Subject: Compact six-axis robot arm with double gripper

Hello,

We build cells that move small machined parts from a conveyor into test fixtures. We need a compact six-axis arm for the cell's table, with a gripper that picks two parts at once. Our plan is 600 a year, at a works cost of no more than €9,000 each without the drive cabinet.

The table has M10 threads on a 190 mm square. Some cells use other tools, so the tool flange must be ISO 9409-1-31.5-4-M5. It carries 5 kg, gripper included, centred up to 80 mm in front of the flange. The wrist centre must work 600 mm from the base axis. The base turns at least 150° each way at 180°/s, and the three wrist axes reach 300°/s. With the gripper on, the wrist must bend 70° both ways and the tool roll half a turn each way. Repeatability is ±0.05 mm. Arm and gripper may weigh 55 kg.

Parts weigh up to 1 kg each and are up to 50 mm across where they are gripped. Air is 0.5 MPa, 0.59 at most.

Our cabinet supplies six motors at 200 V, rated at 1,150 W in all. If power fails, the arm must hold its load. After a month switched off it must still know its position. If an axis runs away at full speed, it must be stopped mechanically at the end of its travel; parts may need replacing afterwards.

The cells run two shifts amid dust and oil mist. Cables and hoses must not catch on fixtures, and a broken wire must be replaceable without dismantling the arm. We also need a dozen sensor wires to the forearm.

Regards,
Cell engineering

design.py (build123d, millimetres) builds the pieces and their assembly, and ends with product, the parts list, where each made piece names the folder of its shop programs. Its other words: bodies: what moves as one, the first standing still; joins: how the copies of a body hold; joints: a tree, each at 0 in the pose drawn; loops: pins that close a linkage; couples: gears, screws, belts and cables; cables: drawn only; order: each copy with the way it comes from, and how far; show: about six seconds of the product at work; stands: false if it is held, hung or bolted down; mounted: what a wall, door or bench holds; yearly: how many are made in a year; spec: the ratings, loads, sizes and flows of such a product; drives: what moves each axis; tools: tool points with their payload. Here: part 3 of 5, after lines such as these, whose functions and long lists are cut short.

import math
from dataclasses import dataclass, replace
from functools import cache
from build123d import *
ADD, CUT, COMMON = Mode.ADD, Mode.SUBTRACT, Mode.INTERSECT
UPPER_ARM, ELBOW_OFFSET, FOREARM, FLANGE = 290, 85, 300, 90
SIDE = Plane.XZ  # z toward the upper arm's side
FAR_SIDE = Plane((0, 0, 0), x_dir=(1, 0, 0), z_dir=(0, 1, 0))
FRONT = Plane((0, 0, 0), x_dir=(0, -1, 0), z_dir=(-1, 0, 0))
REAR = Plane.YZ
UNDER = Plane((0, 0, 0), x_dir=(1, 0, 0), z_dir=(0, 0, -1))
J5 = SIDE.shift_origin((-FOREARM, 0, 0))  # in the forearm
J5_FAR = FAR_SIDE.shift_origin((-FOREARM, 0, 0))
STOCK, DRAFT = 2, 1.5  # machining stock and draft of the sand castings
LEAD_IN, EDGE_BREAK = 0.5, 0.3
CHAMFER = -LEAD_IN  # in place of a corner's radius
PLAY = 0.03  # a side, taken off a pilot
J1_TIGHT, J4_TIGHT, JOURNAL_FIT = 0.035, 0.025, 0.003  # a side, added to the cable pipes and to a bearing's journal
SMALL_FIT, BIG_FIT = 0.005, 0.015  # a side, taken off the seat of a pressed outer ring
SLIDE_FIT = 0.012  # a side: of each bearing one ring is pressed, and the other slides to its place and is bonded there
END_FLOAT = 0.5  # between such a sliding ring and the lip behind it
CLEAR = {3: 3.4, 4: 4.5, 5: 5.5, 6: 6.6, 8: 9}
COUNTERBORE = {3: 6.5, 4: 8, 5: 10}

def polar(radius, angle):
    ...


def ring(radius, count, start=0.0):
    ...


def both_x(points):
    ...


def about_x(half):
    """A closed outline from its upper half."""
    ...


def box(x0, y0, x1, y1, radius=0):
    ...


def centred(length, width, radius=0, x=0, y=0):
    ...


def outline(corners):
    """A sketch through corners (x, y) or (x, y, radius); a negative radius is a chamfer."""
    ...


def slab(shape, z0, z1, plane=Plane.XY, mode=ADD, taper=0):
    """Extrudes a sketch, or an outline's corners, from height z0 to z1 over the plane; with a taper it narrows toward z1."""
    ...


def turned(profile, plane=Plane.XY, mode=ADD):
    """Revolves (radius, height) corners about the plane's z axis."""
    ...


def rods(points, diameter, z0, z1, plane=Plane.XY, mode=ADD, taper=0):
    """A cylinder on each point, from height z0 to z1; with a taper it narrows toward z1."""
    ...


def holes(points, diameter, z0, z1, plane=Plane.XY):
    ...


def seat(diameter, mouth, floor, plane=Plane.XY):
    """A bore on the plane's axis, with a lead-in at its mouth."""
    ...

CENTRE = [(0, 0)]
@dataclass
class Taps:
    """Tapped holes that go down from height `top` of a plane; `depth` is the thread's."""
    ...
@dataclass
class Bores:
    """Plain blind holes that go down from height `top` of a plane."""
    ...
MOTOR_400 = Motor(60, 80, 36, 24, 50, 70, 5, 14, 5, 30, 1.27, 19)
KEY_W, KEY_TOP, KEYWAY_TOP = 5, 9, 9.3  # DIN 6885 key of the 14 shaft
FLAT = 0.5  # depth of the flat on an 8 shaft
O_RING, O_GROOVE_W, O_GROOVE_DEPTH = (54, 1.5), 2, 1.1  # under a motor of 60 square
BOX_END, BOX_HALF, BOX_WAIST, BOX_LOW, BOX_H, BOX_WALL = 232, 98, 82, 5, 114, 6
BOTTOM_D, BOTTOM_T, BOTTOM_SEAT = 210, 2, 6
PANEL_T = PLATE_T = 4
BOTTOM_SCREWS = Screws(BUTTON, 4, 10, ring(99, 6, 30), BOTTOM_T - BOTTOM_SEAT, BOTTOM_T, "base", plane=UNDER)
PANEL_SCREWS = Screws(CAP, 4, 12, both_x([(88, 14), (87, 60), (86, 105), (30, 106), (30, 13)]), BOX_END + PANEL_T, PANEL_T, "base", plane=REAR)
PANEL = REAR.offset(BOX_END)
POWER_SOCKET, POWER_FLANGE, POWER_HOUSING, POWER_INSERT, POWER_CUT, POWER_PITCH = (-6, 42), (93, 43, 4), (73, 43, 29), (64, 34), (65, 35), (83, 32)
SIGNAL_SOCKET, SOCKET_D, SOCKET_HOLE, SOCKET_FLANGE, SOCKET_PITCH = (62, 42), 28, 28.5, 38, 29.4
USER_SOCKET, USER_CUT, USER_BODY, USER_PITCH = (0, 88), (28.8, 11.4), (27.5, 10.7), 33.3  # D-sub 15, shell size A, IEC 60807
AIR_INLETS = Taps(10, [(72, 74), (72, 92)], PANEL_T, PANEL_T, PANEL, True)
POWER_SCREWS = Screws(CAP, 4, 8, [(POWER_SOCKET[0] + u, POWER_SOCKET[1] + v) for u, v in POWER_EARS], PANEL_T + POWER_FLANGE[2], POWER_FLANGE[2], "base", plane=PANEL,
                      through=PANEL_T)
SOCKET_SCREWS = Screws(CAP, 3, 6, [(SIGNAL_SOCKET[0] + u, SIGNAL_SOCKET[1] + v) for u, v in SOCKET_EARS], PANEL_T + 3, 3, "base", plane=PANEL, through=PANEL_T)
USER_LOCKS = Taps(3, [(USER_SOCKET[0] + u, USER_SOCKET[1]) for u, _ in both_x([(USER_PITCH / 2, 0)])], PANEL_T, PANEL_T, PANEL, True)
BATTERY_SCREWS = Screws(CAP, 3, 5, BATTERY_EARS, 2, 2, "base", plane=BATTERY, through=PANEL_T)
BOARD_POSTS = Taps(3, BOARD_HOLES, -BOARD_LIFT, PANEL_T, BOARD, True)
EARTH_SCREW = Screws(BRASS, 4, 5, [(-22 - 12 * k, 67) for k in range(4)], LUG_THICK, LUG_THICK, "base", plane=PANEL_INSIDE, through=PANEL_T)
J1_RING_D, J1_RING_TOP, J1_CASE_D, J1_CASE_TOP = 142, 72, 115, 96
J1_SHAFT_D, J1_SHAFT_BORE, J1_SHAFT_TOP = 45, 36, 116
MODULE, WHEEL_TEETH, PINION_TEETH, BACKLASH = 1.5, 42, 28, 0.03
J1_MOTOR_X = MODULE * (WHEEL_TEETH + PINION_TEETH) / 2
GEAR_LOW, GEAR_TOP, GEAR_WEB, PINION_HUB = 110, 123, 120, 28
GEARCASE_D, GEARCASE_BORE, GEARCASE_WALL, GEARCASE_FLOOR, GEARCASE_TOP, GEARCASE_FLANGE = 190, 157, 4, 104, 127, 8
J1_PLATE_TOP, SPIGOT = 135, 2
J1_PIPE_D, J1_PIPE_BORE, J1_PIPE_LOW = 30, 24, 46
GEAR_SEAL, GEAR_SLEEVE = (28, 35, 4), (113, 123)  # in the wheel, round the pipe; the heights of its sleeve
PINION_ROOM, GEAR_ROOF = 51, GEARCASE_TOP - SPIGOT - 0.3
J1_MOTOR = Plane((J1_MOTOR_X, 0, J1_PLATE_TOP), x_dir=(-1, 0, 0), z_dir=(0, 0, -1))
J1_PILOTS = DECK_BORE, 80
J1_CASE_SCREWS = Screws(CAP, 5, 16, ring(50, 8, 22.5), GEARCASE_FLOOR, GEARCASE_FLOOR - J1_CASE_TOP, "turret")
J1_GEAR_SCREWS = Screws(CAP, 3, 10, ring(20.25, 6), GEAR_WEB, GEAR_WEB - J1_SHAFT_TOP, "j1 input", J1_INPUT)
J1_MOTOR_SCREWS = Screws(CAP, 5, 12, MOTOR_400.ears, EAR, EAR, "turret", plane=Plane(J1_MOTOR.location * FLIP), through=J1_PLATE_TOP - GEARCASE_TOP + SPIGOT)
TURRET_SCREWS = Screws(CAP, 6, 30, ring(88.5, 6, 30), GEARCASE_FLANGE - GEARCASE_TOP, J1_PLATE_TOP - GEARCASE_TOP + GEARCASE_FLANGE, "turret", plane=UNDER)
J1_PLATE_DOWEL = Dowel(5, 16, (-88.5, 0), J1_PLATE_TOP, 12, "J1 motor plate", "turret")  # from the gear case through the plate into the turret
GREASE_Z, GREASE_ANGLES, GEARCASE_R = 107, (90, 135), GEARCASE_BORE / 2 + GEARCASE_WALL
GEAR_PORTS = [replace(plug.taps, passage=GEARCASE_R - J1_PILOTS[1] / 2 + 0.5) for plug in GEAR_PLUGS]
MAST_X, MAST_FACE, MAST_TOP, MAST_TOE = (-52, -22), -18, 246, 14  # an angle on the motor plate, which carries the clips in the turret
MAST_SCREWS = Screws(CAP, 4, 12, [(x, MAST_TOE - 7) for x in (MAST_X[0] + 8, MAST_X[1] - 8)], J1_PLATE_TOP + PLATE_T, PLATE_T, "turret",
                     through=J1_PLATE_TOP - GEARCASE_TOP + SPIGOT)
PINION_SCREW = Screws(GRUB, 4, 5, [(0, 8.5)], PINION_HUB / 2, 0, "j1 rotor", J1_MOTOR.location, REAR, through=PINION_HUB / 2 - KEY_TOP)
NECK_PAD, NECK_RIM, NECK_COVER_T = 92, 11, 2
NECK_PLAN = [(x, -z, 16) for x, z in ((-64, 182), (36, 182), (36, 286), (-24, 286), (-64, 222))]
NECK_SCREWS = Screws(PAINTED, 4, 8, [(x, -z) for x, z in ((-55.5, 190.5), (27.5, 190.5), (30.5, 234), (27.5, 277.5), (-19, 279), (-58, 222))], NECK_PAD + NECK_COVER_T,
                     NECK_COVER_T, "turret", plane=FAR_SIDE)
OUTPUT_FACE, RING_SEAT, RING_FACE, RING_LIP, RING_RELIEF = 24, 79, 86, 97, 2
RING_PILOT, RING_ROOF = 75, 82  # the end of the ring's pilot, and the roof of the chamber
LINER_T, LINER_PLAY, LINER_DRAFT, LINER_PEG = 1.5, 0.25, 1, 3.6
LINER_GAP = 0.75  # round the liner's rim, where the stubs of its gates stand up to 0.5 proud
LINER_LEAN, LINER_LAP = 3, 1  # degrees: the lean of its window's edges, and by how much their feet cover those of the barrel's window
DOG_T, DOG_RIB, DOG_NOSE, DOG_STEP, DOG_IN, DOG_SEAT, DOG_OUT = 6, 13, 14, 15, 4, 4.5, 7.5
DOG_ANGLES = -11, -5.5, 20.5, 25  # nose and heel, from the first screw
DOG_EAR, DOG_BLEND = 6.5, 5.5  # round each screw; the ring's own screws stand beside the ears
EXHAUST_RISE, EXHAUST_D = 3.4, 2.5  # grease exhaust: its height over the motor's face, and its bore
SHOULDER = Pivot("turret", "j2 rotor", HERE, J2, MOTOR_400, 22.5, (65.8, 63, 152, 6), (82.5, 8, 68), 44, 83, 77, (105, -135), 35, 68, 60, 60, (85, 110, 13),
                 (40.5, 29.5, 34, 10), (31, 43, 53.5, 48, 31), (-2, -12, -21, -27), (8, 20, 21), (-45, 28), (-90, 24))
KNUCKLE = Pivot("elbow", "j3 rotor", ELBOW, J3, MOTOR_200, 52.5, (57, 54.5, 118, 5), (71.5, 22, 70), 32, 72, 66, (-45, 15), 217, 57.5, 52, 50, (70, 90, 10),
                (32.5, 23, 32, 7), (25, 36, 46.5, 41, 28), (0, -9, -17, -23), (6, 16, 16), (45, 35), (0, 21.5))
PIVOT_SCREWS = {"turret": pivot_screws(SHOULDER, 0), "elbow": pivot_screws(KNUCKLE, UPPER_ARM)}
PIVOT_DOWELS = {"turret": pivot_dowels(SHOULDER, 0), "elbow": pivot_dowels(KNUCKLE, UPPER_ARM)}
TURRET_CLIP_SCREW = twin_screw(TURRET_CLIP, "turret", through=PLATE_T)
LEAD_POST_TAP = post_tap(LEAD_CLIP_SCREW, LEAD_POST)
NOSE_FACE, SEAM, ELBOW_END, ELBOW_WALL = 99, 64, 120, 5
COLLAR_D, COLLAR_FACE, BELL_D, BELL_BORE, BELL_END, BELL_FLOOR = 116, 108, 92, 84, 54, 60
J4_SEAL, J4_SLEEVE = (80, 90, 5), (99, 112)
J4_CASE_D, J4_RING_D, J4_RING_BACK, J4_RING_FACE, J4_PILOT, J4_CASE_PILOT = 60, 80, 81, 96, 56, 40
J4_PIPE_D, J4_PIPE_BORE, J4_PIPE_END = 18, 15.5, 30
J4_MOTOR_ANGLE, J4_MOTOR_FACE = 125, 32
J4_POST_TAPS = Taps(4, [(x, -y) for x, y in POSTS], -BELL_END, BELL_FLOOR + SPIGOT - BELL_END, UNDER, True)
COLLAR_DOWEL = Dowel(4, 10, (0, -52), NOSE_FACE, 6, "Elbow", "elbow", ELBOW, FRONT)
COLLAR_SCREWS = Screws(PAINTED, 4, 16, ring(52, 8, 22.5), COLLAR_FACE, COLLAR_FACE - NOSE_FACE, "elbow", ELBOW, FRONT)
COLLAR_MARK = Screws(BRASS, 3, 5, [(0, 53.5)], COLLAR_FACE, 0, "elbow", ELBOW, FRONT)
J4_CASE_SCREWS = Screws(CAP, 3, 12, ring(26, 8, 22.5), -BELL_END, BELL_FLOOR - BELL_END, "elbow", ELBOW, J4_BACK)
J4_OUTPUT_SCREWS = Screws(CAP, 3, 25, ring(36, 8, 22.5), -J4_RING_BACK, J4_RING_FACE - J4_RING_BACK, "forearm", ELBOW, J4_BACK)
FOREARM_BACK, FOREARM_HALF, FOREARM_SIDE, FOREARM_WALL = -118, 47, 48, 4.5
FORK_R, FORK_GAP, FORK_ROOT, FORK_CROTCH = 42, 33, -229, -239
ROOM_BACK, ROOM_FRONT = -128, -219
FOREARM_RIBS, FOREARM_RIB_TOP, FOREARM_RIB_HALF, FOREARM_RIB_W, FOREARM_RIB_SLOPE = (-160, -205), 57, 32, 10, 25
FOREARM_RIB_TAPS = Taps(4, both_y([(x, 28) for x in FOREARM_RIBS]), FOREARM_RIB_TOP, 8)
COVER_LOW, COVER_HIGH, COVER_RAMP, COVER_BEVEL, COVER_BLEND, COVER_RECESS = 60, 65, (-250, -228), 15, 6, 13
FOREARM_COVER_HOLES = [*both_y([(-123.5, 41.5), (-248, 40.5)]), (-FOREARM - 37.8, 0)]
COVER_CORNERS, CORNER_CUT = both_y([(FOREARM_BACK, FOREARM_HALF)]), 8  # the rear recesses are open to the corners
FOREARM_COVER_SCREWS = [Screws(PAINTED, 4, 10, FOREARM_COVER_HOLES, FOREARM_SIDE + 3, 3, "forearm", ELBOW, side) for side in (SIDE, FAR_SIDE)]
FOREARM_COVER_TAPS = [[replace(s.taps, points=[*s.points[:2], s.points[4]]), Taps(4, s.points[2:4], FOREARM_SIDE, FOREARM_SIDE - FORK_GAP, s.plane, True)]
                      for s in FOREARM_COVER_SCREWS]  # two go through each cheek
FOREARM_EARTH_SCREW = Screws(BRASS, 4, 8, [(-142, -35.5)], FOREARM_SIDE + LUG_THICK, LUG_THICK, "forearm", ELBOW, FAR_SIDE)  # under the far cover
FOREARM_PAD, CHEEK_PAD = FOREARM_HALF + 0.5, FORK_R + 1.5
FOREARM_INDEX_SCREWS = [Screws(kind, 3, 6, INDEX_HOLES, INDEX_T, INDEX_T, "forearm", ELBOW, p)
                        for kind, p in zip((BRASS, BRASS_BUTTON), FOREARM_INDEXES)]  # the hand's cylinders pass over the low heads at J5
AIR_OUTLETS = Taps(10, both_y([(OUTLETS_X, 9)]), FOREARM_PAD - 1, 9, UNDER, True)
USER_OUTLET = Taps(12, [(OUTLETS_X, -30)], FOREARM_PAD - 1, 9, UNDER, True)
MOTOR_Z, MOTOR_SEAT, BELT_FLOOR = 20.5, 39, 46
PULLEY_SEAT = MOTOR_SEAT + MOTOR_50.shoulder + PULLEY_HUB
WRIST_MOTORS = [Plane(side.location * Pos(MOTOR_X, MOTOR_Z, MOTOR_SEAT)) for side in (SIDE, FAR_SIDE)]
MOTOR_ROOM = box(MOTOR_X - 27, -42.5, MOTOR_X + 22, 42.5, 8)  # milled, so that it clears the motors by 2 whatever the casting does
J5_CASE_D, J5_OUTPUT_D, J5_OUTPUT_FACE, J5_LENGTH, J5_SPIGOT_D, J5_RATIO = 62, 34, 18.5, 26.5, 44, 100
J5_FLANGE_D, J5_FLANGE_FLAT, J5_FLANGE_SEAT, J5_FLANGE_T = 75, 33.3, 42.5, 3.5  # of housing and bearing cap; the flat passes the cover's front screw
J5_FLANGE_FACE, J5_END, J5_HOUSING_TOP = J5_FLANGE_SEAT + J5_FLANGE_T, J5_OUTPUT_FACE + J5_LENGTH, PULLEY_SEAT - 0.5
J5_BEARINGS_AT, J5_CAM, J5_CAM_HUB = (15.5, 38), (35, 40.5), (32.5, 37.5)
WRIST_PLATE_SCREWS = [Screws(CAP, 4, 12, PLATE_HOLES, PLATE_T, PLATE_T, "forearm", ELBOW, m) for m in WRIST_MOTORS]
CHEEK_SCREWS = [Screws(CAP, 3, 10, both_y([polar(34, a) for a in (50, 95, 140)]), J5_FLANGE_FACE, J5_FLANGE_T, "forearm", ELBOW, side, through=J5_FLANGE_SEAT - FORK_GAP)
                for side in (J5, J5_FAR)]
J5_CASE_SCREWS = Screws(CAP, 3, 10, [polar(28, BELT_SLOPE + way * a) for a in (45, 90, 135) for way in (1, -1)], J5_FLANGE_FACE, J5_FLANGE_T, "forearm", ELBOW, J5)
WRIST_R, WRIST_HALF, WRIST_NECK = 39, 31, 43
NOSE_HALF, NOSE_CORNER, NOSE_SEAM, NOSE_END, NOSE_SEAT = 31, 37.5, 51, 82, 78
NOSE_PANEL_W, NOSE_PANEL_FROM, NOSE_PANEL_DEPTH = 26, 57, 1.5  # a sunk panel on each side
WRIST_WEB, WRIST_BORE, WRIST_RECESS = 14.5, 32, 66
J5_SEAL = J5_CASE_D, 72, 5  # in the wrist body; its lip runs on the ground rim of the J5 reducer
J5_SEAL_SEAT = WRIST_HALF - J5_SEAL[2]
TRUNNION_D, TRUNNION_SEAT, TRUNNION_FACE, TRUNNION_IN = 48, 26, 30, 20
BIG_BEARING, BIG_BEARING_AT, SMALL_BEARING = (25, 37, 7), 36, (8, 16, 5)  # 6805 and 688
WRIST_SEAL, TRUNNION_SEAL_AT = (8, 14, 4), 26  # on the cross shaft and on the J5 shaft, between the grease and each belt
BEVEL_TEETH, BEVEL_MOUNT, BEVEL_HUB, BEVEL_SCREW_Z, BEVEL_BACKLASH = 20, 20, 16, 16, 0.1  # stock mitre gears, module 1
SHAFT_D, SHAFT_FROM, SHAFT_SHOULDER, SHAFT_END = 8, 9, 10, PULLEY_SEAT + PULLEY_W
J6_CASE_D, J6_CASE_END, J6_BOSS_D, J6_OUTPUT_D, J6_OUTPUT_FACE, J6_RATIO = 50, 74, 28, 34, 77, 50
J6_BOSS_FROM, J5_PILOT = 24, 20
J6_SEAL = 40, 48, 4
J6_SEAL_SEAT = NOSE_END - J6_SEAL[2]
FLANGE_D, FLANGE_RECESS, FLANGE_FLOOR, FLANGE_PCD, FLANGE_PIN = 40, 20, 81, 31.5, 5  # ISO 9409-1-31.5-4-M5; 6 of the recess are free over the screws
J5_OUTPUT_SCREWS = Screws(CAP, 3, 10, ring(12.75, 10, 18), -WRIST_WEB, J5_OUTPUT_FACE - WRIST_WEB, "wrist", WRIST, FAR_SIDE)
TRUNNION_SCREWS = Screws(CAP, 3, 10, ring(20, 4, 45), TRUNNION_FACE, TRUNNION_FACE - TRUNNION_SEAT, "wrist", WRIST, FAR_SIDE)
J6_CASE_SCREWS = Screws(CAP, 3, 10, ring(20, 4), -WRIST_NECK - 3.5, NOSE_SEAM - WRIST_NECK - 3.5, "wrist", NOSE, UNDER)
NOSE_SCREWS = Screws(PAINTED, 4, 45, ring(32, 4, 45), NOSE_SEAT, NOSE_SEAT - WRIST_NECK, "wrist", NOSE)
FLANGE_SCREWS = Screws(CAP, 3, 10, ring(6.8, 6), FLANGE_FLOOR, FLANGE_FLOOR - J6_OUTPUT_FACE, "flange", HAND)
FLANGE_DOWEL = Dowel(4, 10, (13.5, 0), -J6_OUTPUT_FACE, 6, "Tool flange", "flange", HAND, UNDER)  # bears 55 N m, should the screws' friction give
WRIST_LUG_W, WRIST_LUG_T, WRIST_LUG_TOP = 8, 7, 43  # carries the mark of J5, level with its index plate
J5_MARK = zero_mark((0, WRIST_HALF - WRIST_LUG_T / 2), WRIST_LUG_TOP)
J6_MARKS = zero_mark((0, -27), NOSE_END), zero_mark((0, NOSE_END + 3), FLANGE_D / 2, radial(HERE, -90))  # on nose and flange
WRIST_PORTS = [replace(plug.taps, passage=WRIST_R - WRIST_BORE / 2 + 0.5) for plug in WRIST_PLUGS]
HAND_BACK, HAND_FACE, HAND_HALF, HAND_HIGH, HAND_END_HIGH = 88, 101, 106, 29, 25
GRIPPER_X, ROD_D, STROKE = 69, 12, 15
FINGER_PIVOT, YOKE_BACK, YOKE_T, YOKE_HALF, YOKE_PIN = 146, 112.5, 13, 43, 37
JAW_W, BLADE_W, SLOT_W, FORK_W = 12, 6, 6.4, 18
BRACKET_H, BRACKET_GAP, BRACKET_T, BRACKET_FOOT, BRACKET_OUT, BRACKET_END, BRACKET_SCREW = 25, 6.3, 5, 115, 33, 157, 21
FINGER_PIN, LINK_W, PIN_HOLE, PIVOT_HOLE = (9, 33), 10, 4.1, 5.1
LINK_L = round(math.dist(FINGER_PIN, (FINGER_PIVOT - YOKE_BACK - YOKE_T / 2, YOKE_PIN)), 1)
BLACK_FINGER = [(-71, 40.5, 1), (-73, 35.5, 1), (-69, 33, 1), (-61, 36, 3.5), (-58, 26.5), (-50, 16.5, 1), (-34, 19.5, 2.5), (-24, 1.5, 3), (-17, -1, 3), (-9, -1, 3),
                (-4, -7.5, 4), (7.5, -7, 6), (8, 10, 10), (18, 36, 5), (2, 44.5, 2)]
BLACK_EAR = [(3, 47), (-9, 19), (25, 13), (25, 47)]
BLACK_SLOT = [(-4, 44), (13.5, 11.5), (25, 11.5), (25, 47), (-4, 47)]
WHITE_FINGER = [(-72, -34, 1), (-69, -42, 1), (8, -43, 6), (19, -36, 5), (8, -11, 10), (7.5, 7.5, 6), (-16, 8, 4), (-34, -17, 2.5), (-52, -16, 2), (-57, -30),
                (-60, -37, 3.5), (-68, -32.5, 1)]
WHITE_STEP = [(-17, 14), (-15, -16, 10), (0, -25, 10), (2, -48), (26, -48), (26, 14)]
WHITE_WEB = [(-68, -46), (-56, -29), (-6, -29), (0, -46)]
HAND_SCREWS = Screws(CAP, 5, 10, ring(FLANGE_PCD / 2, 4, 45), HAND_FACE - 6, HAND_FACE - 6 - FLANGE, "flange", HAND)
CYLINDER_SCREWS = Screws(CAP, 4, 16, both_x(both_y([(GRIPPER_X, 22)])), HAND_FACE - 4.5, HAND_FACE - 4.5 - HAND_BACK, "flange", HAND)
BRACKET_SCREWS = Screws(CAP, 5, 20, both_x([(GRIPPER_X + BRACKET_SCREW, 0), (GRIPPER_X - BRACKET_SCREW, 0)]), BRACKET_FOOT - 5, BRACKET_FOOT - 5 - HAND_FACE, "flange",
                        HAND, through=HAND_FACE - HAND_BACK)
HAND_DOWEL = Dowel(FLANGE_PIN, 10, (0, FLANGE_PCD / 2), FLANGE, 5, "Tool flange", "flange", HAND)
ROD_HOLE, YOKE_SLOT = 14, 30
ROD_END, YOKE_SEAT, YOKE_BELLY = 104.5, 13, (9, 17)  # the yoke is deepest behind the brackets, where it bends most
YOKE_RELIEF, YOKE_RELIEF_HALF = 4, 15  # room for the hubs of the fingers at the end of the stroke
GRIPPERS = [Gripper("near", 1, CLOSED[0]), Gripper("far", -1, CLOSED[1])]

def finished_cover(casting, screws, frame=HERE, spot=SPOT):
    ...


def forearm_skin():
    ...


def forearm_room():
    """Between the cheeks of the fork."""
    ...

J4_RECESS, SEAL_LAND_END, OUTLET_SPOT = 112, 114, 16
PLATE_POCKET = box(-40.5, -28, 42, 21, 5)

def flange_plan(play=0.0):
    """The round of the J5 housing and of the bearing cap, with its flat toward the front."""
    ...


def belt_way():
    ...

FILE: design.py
def make_forearm():
    with BuildPart() as part:
        add(forearm_skin())
        add(forearm_room(), mode=CUT)
        slab(box(-360, -70, -J4_RING_FACE, 70), -FOREARM_SIDE, FOREARM_SIDE, SIDE, COMMON)
        slab(box(-230, -50, -140, 50), FOREARM_RIB_TOP, 70, mode=CUT)
        land = J4_RING_D / 2
        turned([(land - LEAD_IN, J4_RING_FACE), (land, J4_RING_FACE + LEAD_IN), (land, SEAL_LAND_END), (land + 5, SEAL_LAND_END), (land + 5, J4_RING_FACE)], FRONT, CUT)
        seat(J4_PILOT, J4_RING_FACE, J4_RECESS, FRONT)
        seat(J4_PIPE_D, J4_RECESS, -ROOM_BACK + 2, FRONT)
        for k, side in enumerate((J5, J5_FAR)):
            slab(flange_plan(0.2), J5_FLANGE_SEAT, FOREARM_SIDE, side, CUT)
            seat(J5_CASE_D, J5_FLANGE_SEAT, FORK_GAP, side)
            slab(belt_way(), BELT_FLOOR, FOREARM_SIDE, side, CUT)
            slab(PLATE_POCKET, 0, FOREARM_SIDE, WRIST_MOTORS[k], CUT)
            for taps in (CHEEK_SCREWS[k].taps, WRIST_PLATE_SCREWS[k].taps, *FOREARM_COVER_TAPS[k]):
                taps.cut()
        slab(MOTOR_ROOM, -FOREARM_SIDE, FOREARM_SIDE, SIDE, CUT)
        slab(box(-FOREARM - 12, FORK_GAP - 4, -FOREARM + 12, FORK_GAP + 12), CHEEK_PAD, CHEEK_PAD + 4, mode=CUT)
        slab(box(FOREARM_BACK - 12.5, -22, FOREARM_BACK + 3.5, 22), FOREARM_PAD, 52, mode=CUT)
        holes([*AIR_OUTLETS.points, *USER_OUTLET.points], OUTLET_SPOT, AIR_OUTLETS.top, 50, UNDER)
        for taps in (J4_OUTPUT_SCREWS.taps, FOREARM_RIB_TAPS, AIR_OUTLETS, USER_OUTLET, FOREARM_EARTH_SCREW.taps, *[s.taps for s in FOREARM_INDEX_SCREWS]):
            taps.cut()
    return part.part


def forearm_cover_body(wall):
    """Low with a wide bevel over the wrist, high and rounded over the motors."""
    def across(half, lip, bevel, top):
        half, blend = half - wall, COVER_BLEND - wall
        return [(half + 0.1, FOREARM_SIDE - STOCK), (half - 0.2, lip - wall / 2, blend), (half - bevel + wall * bevel / 22, top - wall, blend)]

    def section(x, *row):
        side = across(*row)
        return REAR.offset(x) * outline([*side, *[(-y, *rest) for y, *rest in reversed(side)]])

    nose = (-FOREARM, FORK_R, FOREARM_SIDE + 3, COVER_BEVEL, COVER_LOW)
    rows = [nose, (COVER_RAMP[0], FOREARM_HALF - 1.5, *nose[2:]), *[(x, FOREARM_HALF, COVER_HIGH - 4, 4, COVER_HIGH) for x in (COVER_RAMP[1], FOREARM_BACK)]]
    with BuildPart() as part:
        loft([section(*row) for row in rows], ruled=True)
        profile = across(*nose[1:])
        revolve(Plane((-FOREARM, 0, 0), x_dir=(0, 1, 0), z_dir=(1, 0, 0)) * outline([(0, profile[0][1]), *profile, (0, profile[-1][1])]),
                Axis((-FOREARM, 0, 0), (0, 0, 1)), 180)
        back = FOREARM_BACK - wall
        slab([(back, 40), (back - 0.7, COVER_HIGH - wall, 3), (back - 10, COVER_HIGH - wall), (back - 10, 70), (-100, 70), (-100, 40)], -60, 60, SIDE, CUT)
    return part.part


@cache
def forearm_cover_casting():
    with BuildPart() as room:
        add(forearm_cover_body(3.1))
        rods(FOREARM_COVER_HOLES, COVER_RECESS + 6.5, COVER_HIGH, FOREARM_SIDE - STOCK, mode=CUT, taper=DRAFT)
    with BuildPart() as part:
        add(forearm_cover_body(0))
        add(room.part, mode=CUT)
    return part.part


def make_forearm_cover():
    with BuildPart() as part:
        add(finished_cover(forearm_cover_casting(), FOREARM_COVER_SCREWS[0], SIDE.location, COVER_RECESS))
        holes(COVER_CORNERS, CORNER_CUT, FOREARM_COVER_SCREWS[0].head, COVER_HIGH)
    return part.part


# ================================================================== turned pieces
# Profiles are (radius, height) corners; a third number rounds or chamfers the corner.
GEARCASE_PROFILE = [(J1_PILOTS[1] / 2, J1_CASE_TOP, CHAMFER), (GEARCASE_R, J1_CASE_TOP, -2), (GEARCASE_R, GEARCASE_TOP - GEARCASE_FLANGE),
                    (GEARCASE_D / 2, GEARCASE_TOP - GEARCASE_FLANGE, CHAMFER), (GEARCASE_D / 2, GEARCASE_TOP, CHAMFER), (GEARCASE_BORE / 2, GEARCASE_TOP, CHAMFER),
                    (GEARCASE_BORE / 2, GEAR_ROOF), (J1_PILOTS[1] / 2, GEAR_ROOF, CHAMFER)]
GEARCASE_PIN = Bores(J1_PLATE_DOWEL.size, [J1_PLATE_DOWEL.point], GEARCASE_TOP, J1_PLATE_DOWEL.deep - J1_PLATE_TOP + GEARCASE_TOP + 0.5)
J1_PLATE_PIN = replace(GEARCASE_PIN, top=J1_PLATE_TOP, depth=J1_PLATE_TOP - GEARCASE_TOP)


def make_gear_case():
    """Its room follows the two gears closely, so that they stay in their grease."""
    with BuildPart() as part:
        turned(GEARCASE_PROFILE)
        holes([(J1_MOTOR_X, 0)], PINION_ROOM, GEARCASE_FLOOR, GEAR_ROOF)
        J1_CASE_SCREWS.clear(sunk=GEAR_ROOF - GEARCASE_FLOOR)
        holes(TURRET_SCREWS.points, CLEAR[6], J1_CASE_TOP + 20, GEARCASE_TOP)
        for bores in (GEARCASE_PIN, *GEAR_PORTS):
            bores.cut()
    return part.part


def o_ring_groove(face):
    """Round the z axis of a motor's face, in the piece that the motor stands on."""
    turned(box(O_RING[0] / 2, 0, O_RING[0] / 2 + O_GROOVE_W, O_GROOVE_DEPTH), face, CUT)


J1_PLATE_R = GEARCASE_D / 2 - 3 * PLAY
J1_PLATE_PROFILE = [(J1_PIPE_D / 2, GEARCASE_TOP - SPIGOT), (GEARCASE_BORE / 2 - PLAY, GEARCASE_TOP - SPIGOT, CHAMFER), (GEARCASE_BORE / 2 - PLAY, GEARCASE_TOP),
                    (J1_PLATE_R, GEARCASE_TOP, CHAMFER), (J1_PLATE_R, J1_PLATE_TOP, CHAMFER), (J1_PIPE_D / 2, J1_PLATE_TOP, CHAMFER)]
J1_MOTOR_SEAT = Plane((J1_MOTOR_X, 0, 0))


def make_j1_motor_plate():
    with BuildPart() as part:
        turned(J1_PLATE_PROFILE)
        seat(MOTOR_400.pilot, J1_PLATE_TOP, GEARCASE_TOP - SPIGOT, J1_MOTOR_SEAT)
        holes(TURRET_SCREWS.points, CLEAR[6], GEARCASE_TOP, J1_PLATE_TOP)
        o_ring_groove(J1_MOTOR)
        for bores in (J1_MOTOR_SCREWS.taps, MAST_SCREWS.taps, J1_PLATE_PIN):
            bores.cut()
    return part.part


J1_PIPE_COLLAR, J1_PIPE_GRIP, J1_PIPE_LAND = 34, GEARCASE_TOP - SPIGOT, GEAR_SEAL[0] / 2  # it is pressed in up to its collar, and is thinner below the sleeve
J1_PIPE_PROFILE = [(J1_PIPE_BORE / 2, J1_PIPE_LOW, 0.6), (J1_PIPE_LAND - 0.2, J1_PIPE_LOW, CHAMFER), (J1_PIPE_LAND - 0.2, GEAR_SLEEVE[0] - 2),
                   (J1_PIPE_LAND, GEAR_SLEEVE[0] - 1), (J1_PIPE_LAND, GEAR_SLEEVE[1]), (J1_PIPE_D / 2 - 0.3, GEAR_SLEEVE[1]),
                   (J1_PIPE_D / 2 + J1_TIGHT, J1_PIPE_GRIP), (J1_PIPE_D / 2 + J1_TIGHT, J1_PLATE_TOP), (J1_PIPE_COLLAR / 2, J1_PLATE_TOP),
                   (J1_PIPE_COLLAR / 2, J1_PLATE_TOP + 2, CHAMFER), (J1_PIPE_BORE / 2, J1_PLATE_TOP + 2, 1.5)]


def make_j1_pipe():
    with BuildPart() as part:
        turned(J1_PIPE_PROFILE)
    return part.part


J4_PIPE_COLLAR = 21
J4_PIPE_PROFILE = [(J4_PIPE_BORE / 2, J4_PIPE_END, CHAMFER), (J4_PIPE_D / 2, J4_PIPE_END, CHAMFER), (J4_PIPE_D / 2, J4_RECESS - 2), (J4_PIPE_COLLAR / 2, J4_RECESS - 2),
                   (J4_PIPE_COLLAR / 2, J4_RECESS),
                   (J4_PIPE_D / 2 + J4_TIGHT, J4_RECESS), (J4_PIPE_D / 2 + J4_TIGHT, -ROOM_BACK - 2, CHAMFER), (J4_PIPE_BORE / 2, -ROOM_BACK - 2, CHAMFER)]


def make_j4_pipe():
    with BuildPart() as part:
        turned(J4_PIPE_PROFILE)
    return part.part


def tooth(module, teeth, backlash):
    """One flank of an involute tooth on +x, as (radius, half angle) from root to tip."""
    pitch_r = module * teeth / 2
    base = pitch_r * math.cos(math.radians(20))

    def involute(radius):
        roll = math.acos(min(1, base / radius))
        return math.degrees(math.tan(roll) - roll)

    half = 90 / teeth - math.degrees(backlash / 2 / pitch_r) + involute(pitch_r)
    return [(r, half - involute(r)) for r in (pitch_r - 1.25 * module, pitch_r - 0.85 * module, pitch_r, pitch_r + module)]


def spur_teeth(teeth):
    (root, foot), *flank = tooth(MODULE, teeth, BACKLASH)
    foot += math.degrees(0.25 * MODULE / root)
    with BuildSketch() as sketch:
        with BuildLine():
            for k in range(teeth):
                turn = 360 * k / teeth
                up, down = ([polar(r, turn + way * a) for r, a in flank] for way in (-1, 1))
                ThreePointArc(*up)
                Line(up[-1], down[-1])
                ThreePointArc(*down)
                Polyline(down[0], polar(root, turn + foot), polar(root, turn + 360 / teeth - foot), polar(flank[0][0], turn + 360 / teeth - flank[0][1]))
        make_face()
    return sketch.sketch


WHEEL_RECESS = 49


def wheel_profile():
    tip, bore = MODULE * (WHEEL_TEETH + 2) / 2, J1_SHAFT_D
    return [(bore / 2, GEAR_LOW, CHAMFER), (tip, GEAR_LOW, CHAMFER), (tip, GEAR_TOP, CHAMFER), (WHEEL_RECESS / 2, GEAR_TOP), (WHEEL_RECESS / 2, GEAR_WEB, 0.8),
            (GEAR_SEAL[1] / 2, GEAR_WEB, -0.3), (GEAR_SEAL[1] / 2, J1_SHAFT_TOP), (bore / 2, J1_SHAFT_TOP)]


def make_j1_wheel():
    with BuildPart() as part:
        turned(wheel_profile())
        slab(spur_teeth(WHEEL_TEETH), GEAR_LOW, GEAR_TOP, mode=COMMON)
        J1_GEAR_SCREWS.clear()
    return part.part


PINION_FROM, PINION_TO = J1_PLATE_TOP - GEAR_TOP, J1_PLATE_TOP - GEAR_LOW  # from the motor's face


def pinion_profile():
    tip, bore = MODULE * (PINION_TEETH + 2) / 2, MOTOR_400.shaft
    return [(bore / 2, MOTOR_400.shoulder, CHAMFER), (PINION_HUB / 2, MOTOR_400.shoulder, CHAMFER), (PINION_HUB / 2, PINION_FROM, 0.8), (tip, PINION_FROM, CHAMFER),
            (tip, PINION_TO, CHAMFER), (bore / 2, PINION_TO, CHAMFER)]


def keyway(z0, z1):
    slab(box(0, -KEY_W / 2, KEYWAY_TOP, KEY_W / 2), z0, z1, mode=CUT)


def make_j1_pinion():
    with BuildPart() as part:
        turned(pinion_profile())
        slab(spur_teeth(PINION_TEETH), 0, PINION_TO, mode=COMMON)
        keyway(0, PINION_TO)
        PINION_SCREW.taps.cut()
    return part.part


def adapter_profile(j):
    _, _, flange, _, pilot = j.reducer
    _, back, floor, face = j.levels
    return [(j.motor.pilot / 2, face, CHAMFER), (flange - PLAY, face, CHAMFER), (flange - PLAY, back, CHAMFER), (pilot, back, CHAMFER), (pilot, floor - 0.5),
            (j.motor.pilot / 2, floor - 0.5)]


def adapter_exhaust(j):
    """From the grease room between motor and wave generator out to the plug in the barrel."""
    port, rim = PIVOT_SCREWS[j.body]["exhaust"], j.reducer[2]
    return Bores(EXHAUST_D, port.points, rim, rim - j.motor.pilot / 2 + 0.5, port.plane).seen(j.clocked)


def adapter(j):
    """Carries the motor on the back of the reducer"""
    screws = PIVOT_SCREWS[j.body]
    with BuildPart() as part:
        turned(adapter_profile(j))
        screws["reducer"].clear(j.clocked)
        o_ring_groove(Plane.XY.offset(j.levels[3]))
        for bores in (screws["motor"].taps.seen(j.clocked), PIVOT_DOWELS[j.body]["drive"].upper.seen(j.clocked), adapter_exhaust(j)):
            bores.cut()
    return part.part


def make_j2_adapter():
    return adapter(SHOULDER)


def make_j3_adapter():
    return adapter(KNUCKLE)


def stop_ring_profile(j):
    """Its underside is the chamber's roof, and keeps the harness off the bearing's seal."""
    seat_r, pilot, eye = j.bearing[1] / 2 - BIG_FIT, j.mouth_r - PLAY, j.bearing[0] / 2 + 1.5
    return [(j.mouth_r - 2.5, RING_PILOT, -0.3), (pilot, RING_PILOT, -0.3), (pilot, RING_SEAT), (j.ring_r, RING_SEAT, CHAMFER),
            (j.ring_r, RING_FACE, CHAMFER), (j.lip_r, RING_FACE, 1), (j.lip_r, RING_LIP, CHAMFER), (seat_r, RING_LIP, CHAMFER), (seat_r, j.bearing_seat),
            (seat_r - 2.5, j.bearing_seat), (seat_r - 2.5, j.bearing_seat - 0.5), (eye, j.bearing_seat - 0.5), (eye, RING_ROOF, 1), (j.mouth_r - 2.5, RING_ROOF, 2)]


def dog_taps(j):
    return Taps(5, ring(j.dog_r, 360 // DOG_STEP), RING_FACE, RING_FACE - RING_SEAT, through=True)


def stop_ring(j):
    """Closes the harness chamber, holds the support bearing, and takes the stop dogs in any of its holes."""
    with BuildPart() as part:
        turned(stop_ring_profile(j))
        PIVOT_SCREWS[j.body]["ring"].clear(j.plane.location)
        dog_taps(j).cut()
    return part.part


def make_j2_stop_ring():
    return stop_ring(SHOULDER)


def make_j3_stop_ring():
    return stop_ring(KNUCKLE)


def liner_profile(j):
    low, top, outer = j.liner_seat, RING_PILOT - LINER_PLAY, j.mouth_r - LINER_GAP
    foot, eye = outer - (top - low) * math.tan(math.radians(LINER_DRAFT)), j.reducer[1] + LINER_PLAY
    return [(eye, low), (foot, low, 2.5), (outer, top), (outer - LINER_T, top), (foot - LINER_T, low + LINER_T, 1), (eye, low + LINER_T)]


def liner(j):
    """A smooth cup for the rolling loops. The reducer centres it, the ring's pilot holds it down, and two pegs in the sockets of the reducer's screws keep it from turning"""
    with BuildPart() as part:
        turned(liner_profile(j))
        slab(liner_window(j), j.liner_seat + LINER_T, RING_PILOT, mode=CUT, taper=-LINER_LEAN)
        rods(PIVOT_SCREWS[j.body]["reducer"].points[::4], LINER_PEG, j.liner_seat, j.liner_seat - 2, Plane(Rot(0, 0, j.clock)), taper=1)
    return part.part


def liner_window(j):
    angle, half = j.window
    return [(0, 0), *[polar(2 * j.mouth_r, angle + way * (half - LINER_LAP)) for way in (-1, 1)]]


def make_j2_liner():
    return liner(SHOULDER)


def make_j3_liner():
    return liner(KNUCKLE)


COLLAR_PROFILE = [(J4_CASE_PILOT / 2, BELL_END, CHAMFER), (BELL_D / 2 - 0.5, BELL_END, -1), (BELL_D / 2 - 0.5, NOSE_FACE - 10), (BELL_D / 2 - PLAY, NOSE_FACE - 9),
                  (BELL_D / 2 - PLAY, NOSE_FACE), (COLLAR_D / 2, NOSE_FACE, CHAMFER),
                  (COLLAR_D / 2, COLLAR_FACE, CHAMFER), (J4_SEAL[1] / 2, COLLAR_FACE, CHAMFER), (J4_SEAL[1] / 2, COLLAR_FACE - J4_SEAL[2]),
                  (BELL_BORE / 2, COLLAR_FACE - J4_SEAL[2]),
                  (BELL_BORE / 2, BELL_FLOOR, 1), (J4_CASE_PILOT / 2, BELL_FLOOR, CHAMFER)]


def make_j4_collar():
    with BuildPart() as part:
        turned(COLLAR_PROFILE)
        COLLAR_SCREWS.clear(FRONT.location)
        J4_CASE_SCREWS.clear(FRONT.location)
        COLLAR_MARK.taps.seen(FRONT.location).cut()
        COLLAR_DOWEL.upper.seen(FRONT.location).cut()
        J4_POST_TAPS.cut()
    return part.part


BIG_BEARING_END = BIG_BEARING_AT + BIG_BEARING[2]
TIGHT_SEAT_R, FREE_SEAT_R, BIG_SEAT_R = SMALL_BEARING[1] / 2 - SMALL_FIT, SMALL_BEARING[1] / 2 + SLIDE_FIT, BIG_BEARING[1] / 2 + SLIDE_FIT
BIG_JOURNAL_R, CROSS_JOURNAL = BIG_BEARING[0] / 2 + JOURNAL_FIT, BIG_BEARING_END - SMALL_BEARING[2]
SEAL_SEAT_R, TRUNNION_SEAL_END = WRIST_SEAL[1] / 2, TRUNNION_SEAL_AT + WRIST_SEAL[2]
TRUNNION_PROFILE = [(TIGHT_SEAT_R, TRUNNION_IN, CHAMFER), (WRIST_BORE / 2 - PLAY, TRUNNION_IN, CHAMFER), (WRIST_BORE / 2 - PLAY, TRUNNION_SEAT),
                    (TRUNNION_D / 2, TRUNNION_SEAT, CHAMFER), (TRUNNION_D / 2, TRUNNION_FACE, CHAMFER), (14, TRUNNION_FACE, 1), (14, BIG_BEARING_AT),
                    (BIG_JOURNAL_R, BIG_BEARING_AT), (BIG_JOURNAL_R, BIG_BEARING_END, CHAMFER),
                    (FREE_SEAT_R, BIG_BEARING_END, CHAMFER), (FREE_SEAT_R, CROSS_JOURNAL), (SEAL_SEAT_R, CROSS_JOURNAL), (SEAL_SEAT_R, CROSS_JOURNAL - 2),
                    (SEAL_SEAT_R - 1, CROSS_JOURNAL - 2), (SEAL_SEAT_R - 1, TRUNNION_SEAL_END), (SEAL_SEAT_R, TRUNNION_SEAL_END),
                    (SEAL_SEAT_R, TRUNNION_IN + SMALL_BEARING[2], -0.3), (TIGHT_SEAT_R, TRUNNION_IN + SMALL_BEARING[2])]


def make_trunnion():
    with BuildPart() as part:
        turned(TRUNNION_PROFILE)
        TRUNNION_SCREWS.clear(FAR_SIDE.location)
    return part.part


# Both wrist shafts are tight only under their outer bearing; the inner one, the gear and the pulley slide on. Under its seal each is hardened and ground.
JOURNAL_R, SLIDE_R = SHAFT_D / 2 + JOURNAL_FIT, SHAFT_D / 2 - SLIDE_FIT
CROSS_SHAFT_PROFILE = [(0, SHAFT_FROM), (SLIDE_R, SHAFT_FROM, CHAMFER), (SLIDE_R, CROSS_JOURNAL - 1), (JOURNAL_R, CROSS_JOURNAL), (JOURNAL_R, BIG_BEARING_END),
                       (SHAFT_SHOULDER / 2, BIG_BEARING_END), (SHAFT_SHOULDER / 2, PULLEY_SEAT), (SLIDE_R, PULLEY_SEAT), (SLIDE_R, SHAFT_END, CHAMFER), (0, SHAFT_END)]
CROSS_SHAFT_FLATS = (SHAFT_FROM, BEVEL_MOUNT - 1), (PULLEY_SEAT + 0.5, SHAFT_END)
J5_COLLAR = J5_BEARINGS_AT[0] + SMALL_BEARING[2], J5_BEARINGS_AT[1]
J5_JOURNAL_END, J5_BODY_R = J5_BEARINGS_AT[1] + SMALL_BEARING[2], SHAFT_SHOULDER / 2 - SLIDE_FIT
J5_SHAFT_PROFILE = [(0, J5_BEARINGS_AT[0]), (SLIDE_R, J5_BEARINGS_AT[0], CHAMFER), (SLIDE_R, J5_COLLAR[0]), (J5_BODY_R, J5_COLLAR[0]), (J5_BODY_R, J5_COLLAR[1]),
                    (JOURNAL_R, J5_COLLAR[1]), (JOURNAL_R, J5_JOURNAL_END), (SLIDE_R, J5_JOURNAL_END + 1), (SLIDE_R, SHAFT_END, CHAMFER), (0, SHAFT_END)]
J5_SHAFT_FLATS = (SHAFT_SHOULDER, J5_COLLAR[0], J5_CAM_HUB[1]), (SHAFT_D, *CROSS_SHAFT_FLATS[1])


def flat(diameter, z0, z1):
    slab(box(diameter / 2 - FLAT, -diameter, diameter, diameter), z0, z1, mode=CUT)


def make_cross_shaft():
    with BuildPart() as part:
        turned(CROSS_SHAFT_PROFILE)
        for z0, z1 in CROSS_SHAFT_FLATS:
            flat(SHAFT_D, z0, z1)
    return part.part


def make_j5_shaft():
    """The wave generator sits on its long flat, between the bearings."""
    with BuildPart() as part:
        turned(J5_SHAFT_PROFILE)
        for diameter, z0, z1 in J5_SHAFT_FLATS:
            flat(diameter, z0, z1)
    return part.part


def cheek_flange(profile, screws):
    with BuildPart() as part:
        turned(profile)
        slab(flange_plan(), FORK_GAP, PULLEY_SEAT, mode=COMMON)
        for one in screws:
            one.clear(one.plane.location)
    return part.part


J5_BOSS_R = SMALL_BEARING[1] / 2 + 2.5
J5_HOUSING_LIP = J5_JOURNAL_END + END_FLOAT  # the outer 688 finds its own place in the housing: the one in the wrist body sets the shaft along its axis
J5_HOUSING_PROFILE = [(FREE_SEAT_R, J5_BEARINGS_AT[1], CHAMFER), (J5_BOSS_R, J5_BEARINGS_AT[1]), (J5_BOSS_R, J5_END), (J5_SPIGOT_D / 2, J5_END),
                      (J5_SPIGOT_D / 2, J5_FLANGE_SEAT, CHAMFER), (J5_FLANGE_D / 2, J5_FLANGE_SEAT), (J5_FLANGE_D / 2, J5_FLANGE_FACE), (24.5, J5_FLANGE_FACE),
                      (23, J5_HOUSING_TOP), (SEAL_SEAT_R, J5_HOUSING_TOP, -0.3), (SEAL_SEAT_R, J5_HOUSING_LIP), (FREE_SEAT_R, J5_HOUSING_LIP)]


def make_j5_housing():
    return cheek_flange(J5_HOUSING_PROFILE, (CHEEK_SCREWS[0], J5_CASE_SCREWS))


CAP_LIP = BIG_BEARING_END + END_FLOAT  # the 6805 finds its own place in the cap: the J5 reducer alone sets the wrist along its axis
BEARING_CAP_PROFILE = [(BIG_SEAT_R, FORK_GAP + 1, CHAMFER), (J5_CASE_D / 2 - PLAY, FORK_GAP + 1, CHAMFER), (J5_CASE_D / 2 - PLAY, J5_FLANGE_SEAT),
                       (J5_FLANGE_D / 2, J5_FLANGE_SEAT), (J5_FLANGE_D / 2, J5_FLANGE_FACE), (BIG_BEARING[1] / 2 - 1.5, J5_FLANGE_FACE),
                       (BIG_BEARING[1] / 2 - 1.5, CAP_LIP), (BIG_SEAT_R, CAP_LIP)]


def make_bearing_cap():
    return cheek_flange(BEARING_CAP_PROFILE, CHEEK_SCREWS[1:])


FLANGE_BACK = J6_OUTPUT_FACE - 2
FLANGE_PROFILE = [(0, J6_OUTPUT_FACE), (J6_OUTPUT_D / 2, J6_OUTPUT_FACE), (J6_OUTPUT_D / 2, FLANGE_BACK, CHAMFER), (FLANGE_D / 2 - 0.01, FLANGE_BACK, CHAMFER),
                  (FLANGE_D / 2 - 0.01, FLANGE, CHAMFER), (FLANGE_RECESS / 2, FLANGE, CHAMFER), (FLANGE_RECESS / 2, FLANGE_FLOOR), (0, FLANGE_FLOOR)]
FLANGE_TAPS = Taps(5, HAND_SCREWS.points, FLANGE, 6.5)  # blind, so that no hole passes the seal


def make_tool_flange():  # ISO 9409-1-31.5-4-M5
    with BuildPart() as part:
        turned(FLANGE_PROFILE)
        FLANGE_SCREWS.clear()
        for bores in (FLANGE_TAPS, HAND_DOWEL.lower, FLANGE_DOWEL.lower, J6_MARKS[1]):
            bores.cut()
    return part.part

# ================================================================== milled pieces
def dog_plan(j, start, stop, inside=DOG_IN, outside=DOG_OUT):
    """A piece of the ring between two angles, clockwise from the dog's first screw on +y."""
    with BuildSketch() as plan:
        Circle(j.dog_r + outside)
        Circle(j.dog_r - inside, mode=CUT)
        add(outline([(0, 0), polar(2 * j.dog_r, 90 - stop), polar(2 * j.dog_r, 90 - start)]), mode=COMMON)
    return plan.sketch


def dog_recess(j):
    """Room for the heads of the screws, open toward the joint's axis."""
    with BuildSketch() as plan:
        add(dog_plan(j, *DOG_ANGLES[1:3], DOG_IN + 8, DOG_SEAT))
        fillet(plan.vertices(), 3.5)
    return plan.sketch


def dog_holes(j):
    return [polar(j.dog_r, 90 - k * DOG_STEP) for k in (0, 1)]


def dog_outline(j):
    with BuildSketch() as plan:
        add(dog_plan(j, DOG_ANGLES[0], DOG_ANGLES[3]))
        with Locations(*dog_holes(j)):
            Circle(DOG_EAR)
        fillet([v for v in plan.vertices() if abs(math.hypot(v.X, v.Y) - j.dog_r + DOG_IN) < 0.01
                and min(math.dist((v.X, v.Y), hole) for hole in dog_holes(j)) < DOG_EAR + 0.01], DOG_BLEND)
    return plan.sketch


def dog(j, left=False):
    """The arm's stop bolt meets the nose, and a rib along the rim carries the blow to the screws: 12 kN in a runaway of J2, 720 MPa."""
    with BuildPart() as part:
        slab(dog_outline(j), 0, DOG_NOSE)
        slab(dog_plan(j, DOG_ANGLES[1], DOG_ANGLES[3] + DOG_STEP, 2 * DOG_EAR, 2 * DOG_OUT), DOG_RIB, DOG_NOSE, mode=CUT)
        slab(dog_recess(j), DOG_T, DOG_RIB, mode=CUT)
        holes(dog_holes(j), CLEAR[5], 0, DOG_T)
        if left:
            mirror(about=Plane.YZ, mode=Mode.REPLACE)
    return part.part


def make_j2_right_dog():
    return dog(SHOULDER)


def make_j2_left_dog():
    return dog(SHOULDER, left=True)


def make_j3_right_dog():
    return dog(KNUCKLE)


def make_j3_left_dog():
    return dog(KNUCKLE, left=True)


def wrist_plan():
    with BuildSketch() as plan:
        Circle(WRIST_R)
        add(outline(box(-WRIST_NECK, -NOSE_HALF, 0, NOSE_HALF)))
        fillet([v for v in plan.vertices() if abs(abs(v.Y) - NOSE_HALF) < 0.01 and v.X > 1 - WRIST_NECK], 12)
    return plan.sketch


def wrist_lug_plan():
    with BuildSketch() as plan:
        add(wrist_plan())
        add(outline(box(-WRIST_LUG_W / 2, 0, WRIST_LUG_W / 2, WRIST_LUG_TOP)))
        fillet([v for v in plan.vertices() if abs(abs(v.X) - WRIST_LUG_W / 2) < 0.01 and v.Y < WRIST_R], 4.5)
    return plan.sketch


J5_LIP_D = SMALL_BEARING[1] - 2


def make_wrist_body():
    with BuildPart() as part:
        slab(wrist_plan(), -WRIST_HALF, WRIST_HALF, SIDE)
        slab(wrist_lug_plan(), -WRIST_HALF, WRIST_LUG_T - WRIST_HALF, SIDE)
        seat(WRIST_RECESS, WRIST_HALF, J5_OUTPUT_FACE, SIDE)
        seat(J5_SEAL[1], WRIST_HALF, J5_SEAL_SEAT, SIDE)
        turned([(0, J5_OUTPUT_FACE), (J5_PILOT / 2 - PLAY, J5_OUTPUT_FACE), (J5_PILOT / 2 - PLAY, J5_COLLAR[0], CHAMFER), (0, J5_COLLAR[0])], SIDE)
        seat(2 * TIGHT_SEAT_R, J5_COLLAR[0], J5_BEARINGS_AT[0], SIDE)
        holes(CENTRE, J5_LIP_D, WRIST_WEB, J5_BEARINGS_AT[0], SIDE)
        holes(CENTRE, TRUNNION_D + 1, TRUNNION_SEAT, WRIST_HALF, FAR_SIDE)
        seat(WRIST_BORE, TRUNNION_SEAT, -WRIST_WEB, FAR_SIDE)
        seat(J6_BOSS_D, WRIST_NECK, 0, FRONT)
        J5_OUTPUT_SCREWS.clear()
        for bores in (TRUNNION_SCREWS.taps, NOSE_SCREWS.taps.seen(FRONT.location.inverse()), *WRIST_PORTS, J5_MARK):
            bores.cut()
    return part.part


def nose_plan():
    with BuildSketch() as plan:
        Rectangle(2 * NOSE_HALF, 2 * NOSE_HALF)
        Circle(NOSE_CORNER, mode=COMMON)
        fillet(plan.vertices(), 6)
    return plan.sketch


def make_j6_plate():
    with BuildPart() as part:
        slab(nose_plan(), WRIST_NECK, NOSE_SEAM)
        seat(J6_BOSS_D, NOSE_SEAM, WRIST_NECK)
        holes(NOSE_SCREWS.points, CLEAR[4], WRIST_NECK, NOSE_SEAM)
        J6_CASE_SCREWS.clear(sunk=-J6_CASE_SCREWS.head - WRIST_NECK)
    return part.part


def nose_panels():
    return [Rot(0, 0, 90 * k) * outline(box(NOSE_HALF - NOSE_PANEL_DEPTH, -NOSE_PANEL_W / 2, NOSE_HALF + 8, NOSE_PANEL_W / 2, 4)) for k in range(4)]


def make_nose():
    with BuildPart() as part:
        slab(nose_plan(), NOSE_SEAM, NOSE_END)
        seat(J6_CASE_D, NOSE_SEAM, J6_CASE_END + 0.5)
        holes(CENTRE, FLANGE_D + 2, NOSE_SEAM, NOSE_END)
        seat(J6_SEAL[1], NOSE_END, J6_SEAL_SEAT)
        J6_MARKS[0].cut()
        for panel in nose_panels():
            slab(panel, NOSE_PANEL_FROM, NOSE_END, mode=CUT)
        NOSE_SCREWS.clear(sunk=NOSE_END - NOSE_SEAT)
    return part.part


HAND_PLAN = about_x([(-HAND_HALF, HAND_END_HIGH, 4), (12 - HAND_HALF, HAND_HIGH, 10), (HAND_HALF - 12, HAND_HIGH, 10), (HAND_HALF, HAND_END_HIGH, 4)])
ROD_HOLES = both_x([(GRIPPER_X, 0)])


def make_hand_plate():
    with BuildPart() as part:
        slab(HAND_PLAN, HAND_BACK, HAND_FACE)
        seat(FLANGE_D, HAND_BACK, FLANGE)
        holes(ROD_HOLES, ROD_HOLE, HAND_BACK, HAND_FACE)
        holes([HAND_DOWEL.point], FLANGE_PIN, HAND_BACK, HAND_FACE)
        for screws in (HAND_SCREWS, CYLINDER_SCREWS):
            screws.clear(sunk=HAND_FACE - screws.head)
        BRACKET_SCREWS.taps.cut()
    return part.part


BRACKET_PLAN = [(BRACKET_GAP, HAND_FACE), (BRACKET_OUT, HAND_FACE), (BRACKET_OUT, BRACKET_FOOT), (BRACKET_GAP + BRACKET_T, BRACKET_FOOT, 4.5),
                (BRACKET_GAP + BRACKET_T, BRACKET_END), (BRACKET_GAP, BRACKET_END)]


def make_bracket():
    with BuildPart() as part:
        slab(BRACKET_PLAN, -BRACKET_H / 2, BRACKET_H / 2, SIDE)
        holes([(BRACKET_SCREW, 0)], CLEAR[5], HAND_FACE, BRACKET_FOOT)
        holes([(BRACKET_SCREW, 0)], COUNTERBORE[5], BRACKET_SCREWS.head, BRACKET_FOOT)
        holes([(0, FINGER_PIVOT)], PIVOT_HOLE, 0, BRACKET_GAP + BRACKET_T, REAR)
    return part.part


YOKE_HOLES = both_x([(YOKE_PIN, YOKE_BACK + YOKE_T / 2)])


def yoke_slots():
    return [box(-SLOT_W / 2, way * (YOKE_SLOT - 3), SLOT_W / 2, way * (YOKE_HALF + 5), 3) for way in (1, -1)]


YOKE_FACE = YOKE_BACK + YOKE_T
YOKE_HALF_PLAN = [(YOKE_BELLY[0], ROD_END, 3), (YOKE_BELLY[1], YOKE_BACK, 8), (YOKE_HALF, YOKE_BACK), (YOKE_HALF, YOKE_FACE), (YOKE_RELIEF_HALF, YOKE_FACE),
                  (YOKE_RELIEF_HALF, YOKE_FACE - YOKE_RELIEF, 3.5)]
YOKE_PLAN = [*YOKE_HALF_PLAN, *[(-y, *rest) for y, *rest in reversed(YOKE_HALF_PLAN)]]


def make_yoke():
    with BuildPart() as part:
        slab(YOKE_PLAN, -JAW_W / 2, JAW_W / 2, REAR)
        for slot in yoke_slots():
            slab(slot, YOKE_BACK, YOKE_FACE, mode=CUT)
        holes(YOKE_HOLES, PIN_HOLE, -JAW_W / 2, JAW_W / 2, REAR)
        GRIPPERS[0].rod_screw.clear(sunk=YOKE_T)
    return part.part


LINK_HOLES = [(0, 0), (LINK_L, 0)]


def link_plan():
    with BuildSketch() as plan:
        with Locations((LINK_L / 2, 0)):
            SlotCenterToCenter(LINK_L, LINK_W)
    return plan.sketch


def make_link():
    with BuildPart() as part:
        slab(link_plan(), -BLADE_W / 2, BLADE_W / 2)
        holes(LINK_HOLES, PIN_HOLE, -BLADE_W / 2, BLADE_W / 2)
    return part.part


def make_black_finger():
    """A blade that closes into the white finger's fork, with a slotted ear for its link."""
    with BuildPart() as part:
        slab(BLACK_EAR, -JAW_W / 2, JAW_W / 2)
        slab(BLACK_SLOT, -SLOT_W / 2, SLOT_W / 2, mode=CUT)
        slab(BLACK_FINGER, -JAW_W / 2, JAW_W / 2, mode=COMMON)
        with BuildSketch() as blade:
            add(outline(BLACK_FINGER))
            add(outline(BLACK_SLOT), mode=CUT)
        slab(blade.sketch, -BLADE_W / 2, BLADE_W / 2)
        holes(CENTRE, PIVOT_HOLE, -JAW_W / 2, JAW_W / 2)
        holes([FINGER_PIN], PIN_HOLE, -JAW_W / 2, JAW_W / 2)
    return part.part


WHITE_PIN = FINGER_PIN[0], -FINGER_PIN[1]


def make_white_finger():
    with BuildPart() as part:
        slab(box(-80, -50, 30, 20), -FORK_W / 2, FORK_W / 2)
        slab(box(-80, -50, 30, 20), -SLOT_W / 2, SLOT_W / 2, mode=CUT)
        slab(WHITE_WEB, -SLOT_W / 2, SLOT_W / 2)
        slab(WHITE_FINGER, -FORK_W / 2, FORK_W / 2, mode=COMMON)
        for way in (1, -1):
            slab(WHITE_STEP, way * JAW_W / 2, way * FORK_W / 2, mode=CUT)
        holes(CENTRE, PIVOT_HOLE, -JAW_W / 2, JAW_W / 2)
        holes([WHITE_PIN], PIN_HOLE, -JAW_W / 2, JAW_W / 2)
    return part.part


# ================================================================== laser-cut plates and the board
def make_bottom_plate():
    with BuildPart() as part:
        rods(CENTRE, BOTTOM_D, 0, BOTTOM_T)
        holes(BOTTOM_SCREWS.points, CLEAR[4], 0, BOTTOM_T)
    return part.part


PANEL_PLAN = [(1 - BOX_HALF, BOX_LOW + 1, 3), (BOX_HALF - 1, BOX_LOW + 1, 3), (BOX_HALF - 3, BOX_H - 1, 5), (3 - BOX_HALF, BOX_H - 1, 5)]


def d_shape(width, height, x=0, y=0):
    narrow = width / 2 - height * math.tan(math.radians(10))
    return [(x - narrow, y - height / 2, 2), (x + narrow, y - height / 2, 2), (x + width / 2, y + height / 2, 2), (x - width / 2, y + height / 2, 2)]


USER_HOLE = d_shape(*USER_CUT, *USER_SOCKET)
POWER_HOLE = centred(*POWER_CUT, 1, *POWER_SOCKET)
PANEL_TAPS = [taps.seen(PANEL.location) for taps in (POWER_SCREWS.taps, SOCKET_SCREWS.taps, USER_LOCKS, BATTERY_SCREWS.taps, BOARD_POSTS, EARTH_SCREW.taps, AIR_INLETS)]


def make_connector_plate():
    with BuildPart() as part:
        slab(PANEL_PLAN, 0, PANEL_T)
        holes([SIGNAL_SOCKET], SOCKET_HOLE, 0, PANEL_T)
        for opening in (POWER_HOLE, USER_HOLE):
            slab(opening, 0, PANEL_T, mode=CUT)
        PANEL_SCREWS.clear(PANEL.location)
        for taps in PANEL_TAPS:
            taps.cut()
    return part.part


def make_neck_cover():
    with BuildPart() as part:
        slab(NECK_PLAN, 0, NECK_COVER_T)
        holes(NECK_SCREWS.points, CLEAR[4], 0, NECK_COVER_T)
    return part.part


MAST_BACK, MAST_BEND = MAST_FACE - PLATE_T, PLATE_T
MAST_TAPS = TURRET_CLIP_SCREW.taps, LEAD_POST_TAP


def make_clip_mast():
    with BuildPart() as part:
        slab([(MAST_TOE, J1_PLATE_TOP), (MAST_TOE, J1_PLATE_TOP + PLATE_T), (MAST_FACE, J1_PLATE_TOP + PLATE_T, MAST_BEND), (MAST_FACE, MAST_TOP), (MAST_BACK, MAST_TOP),
              (MAST_BACK, J1_PLATE_TOP, MAST_BEND + PLATE_T)], *MAST_X, REAR)
        MAST_SCREWS.clear()
        for taps in MAST_TAPS:
            taps.cut()
    return part.part


J4_PLATE_PLACE = FRONT.location * Pos(0, 0, J4_MOTOR_FACE)
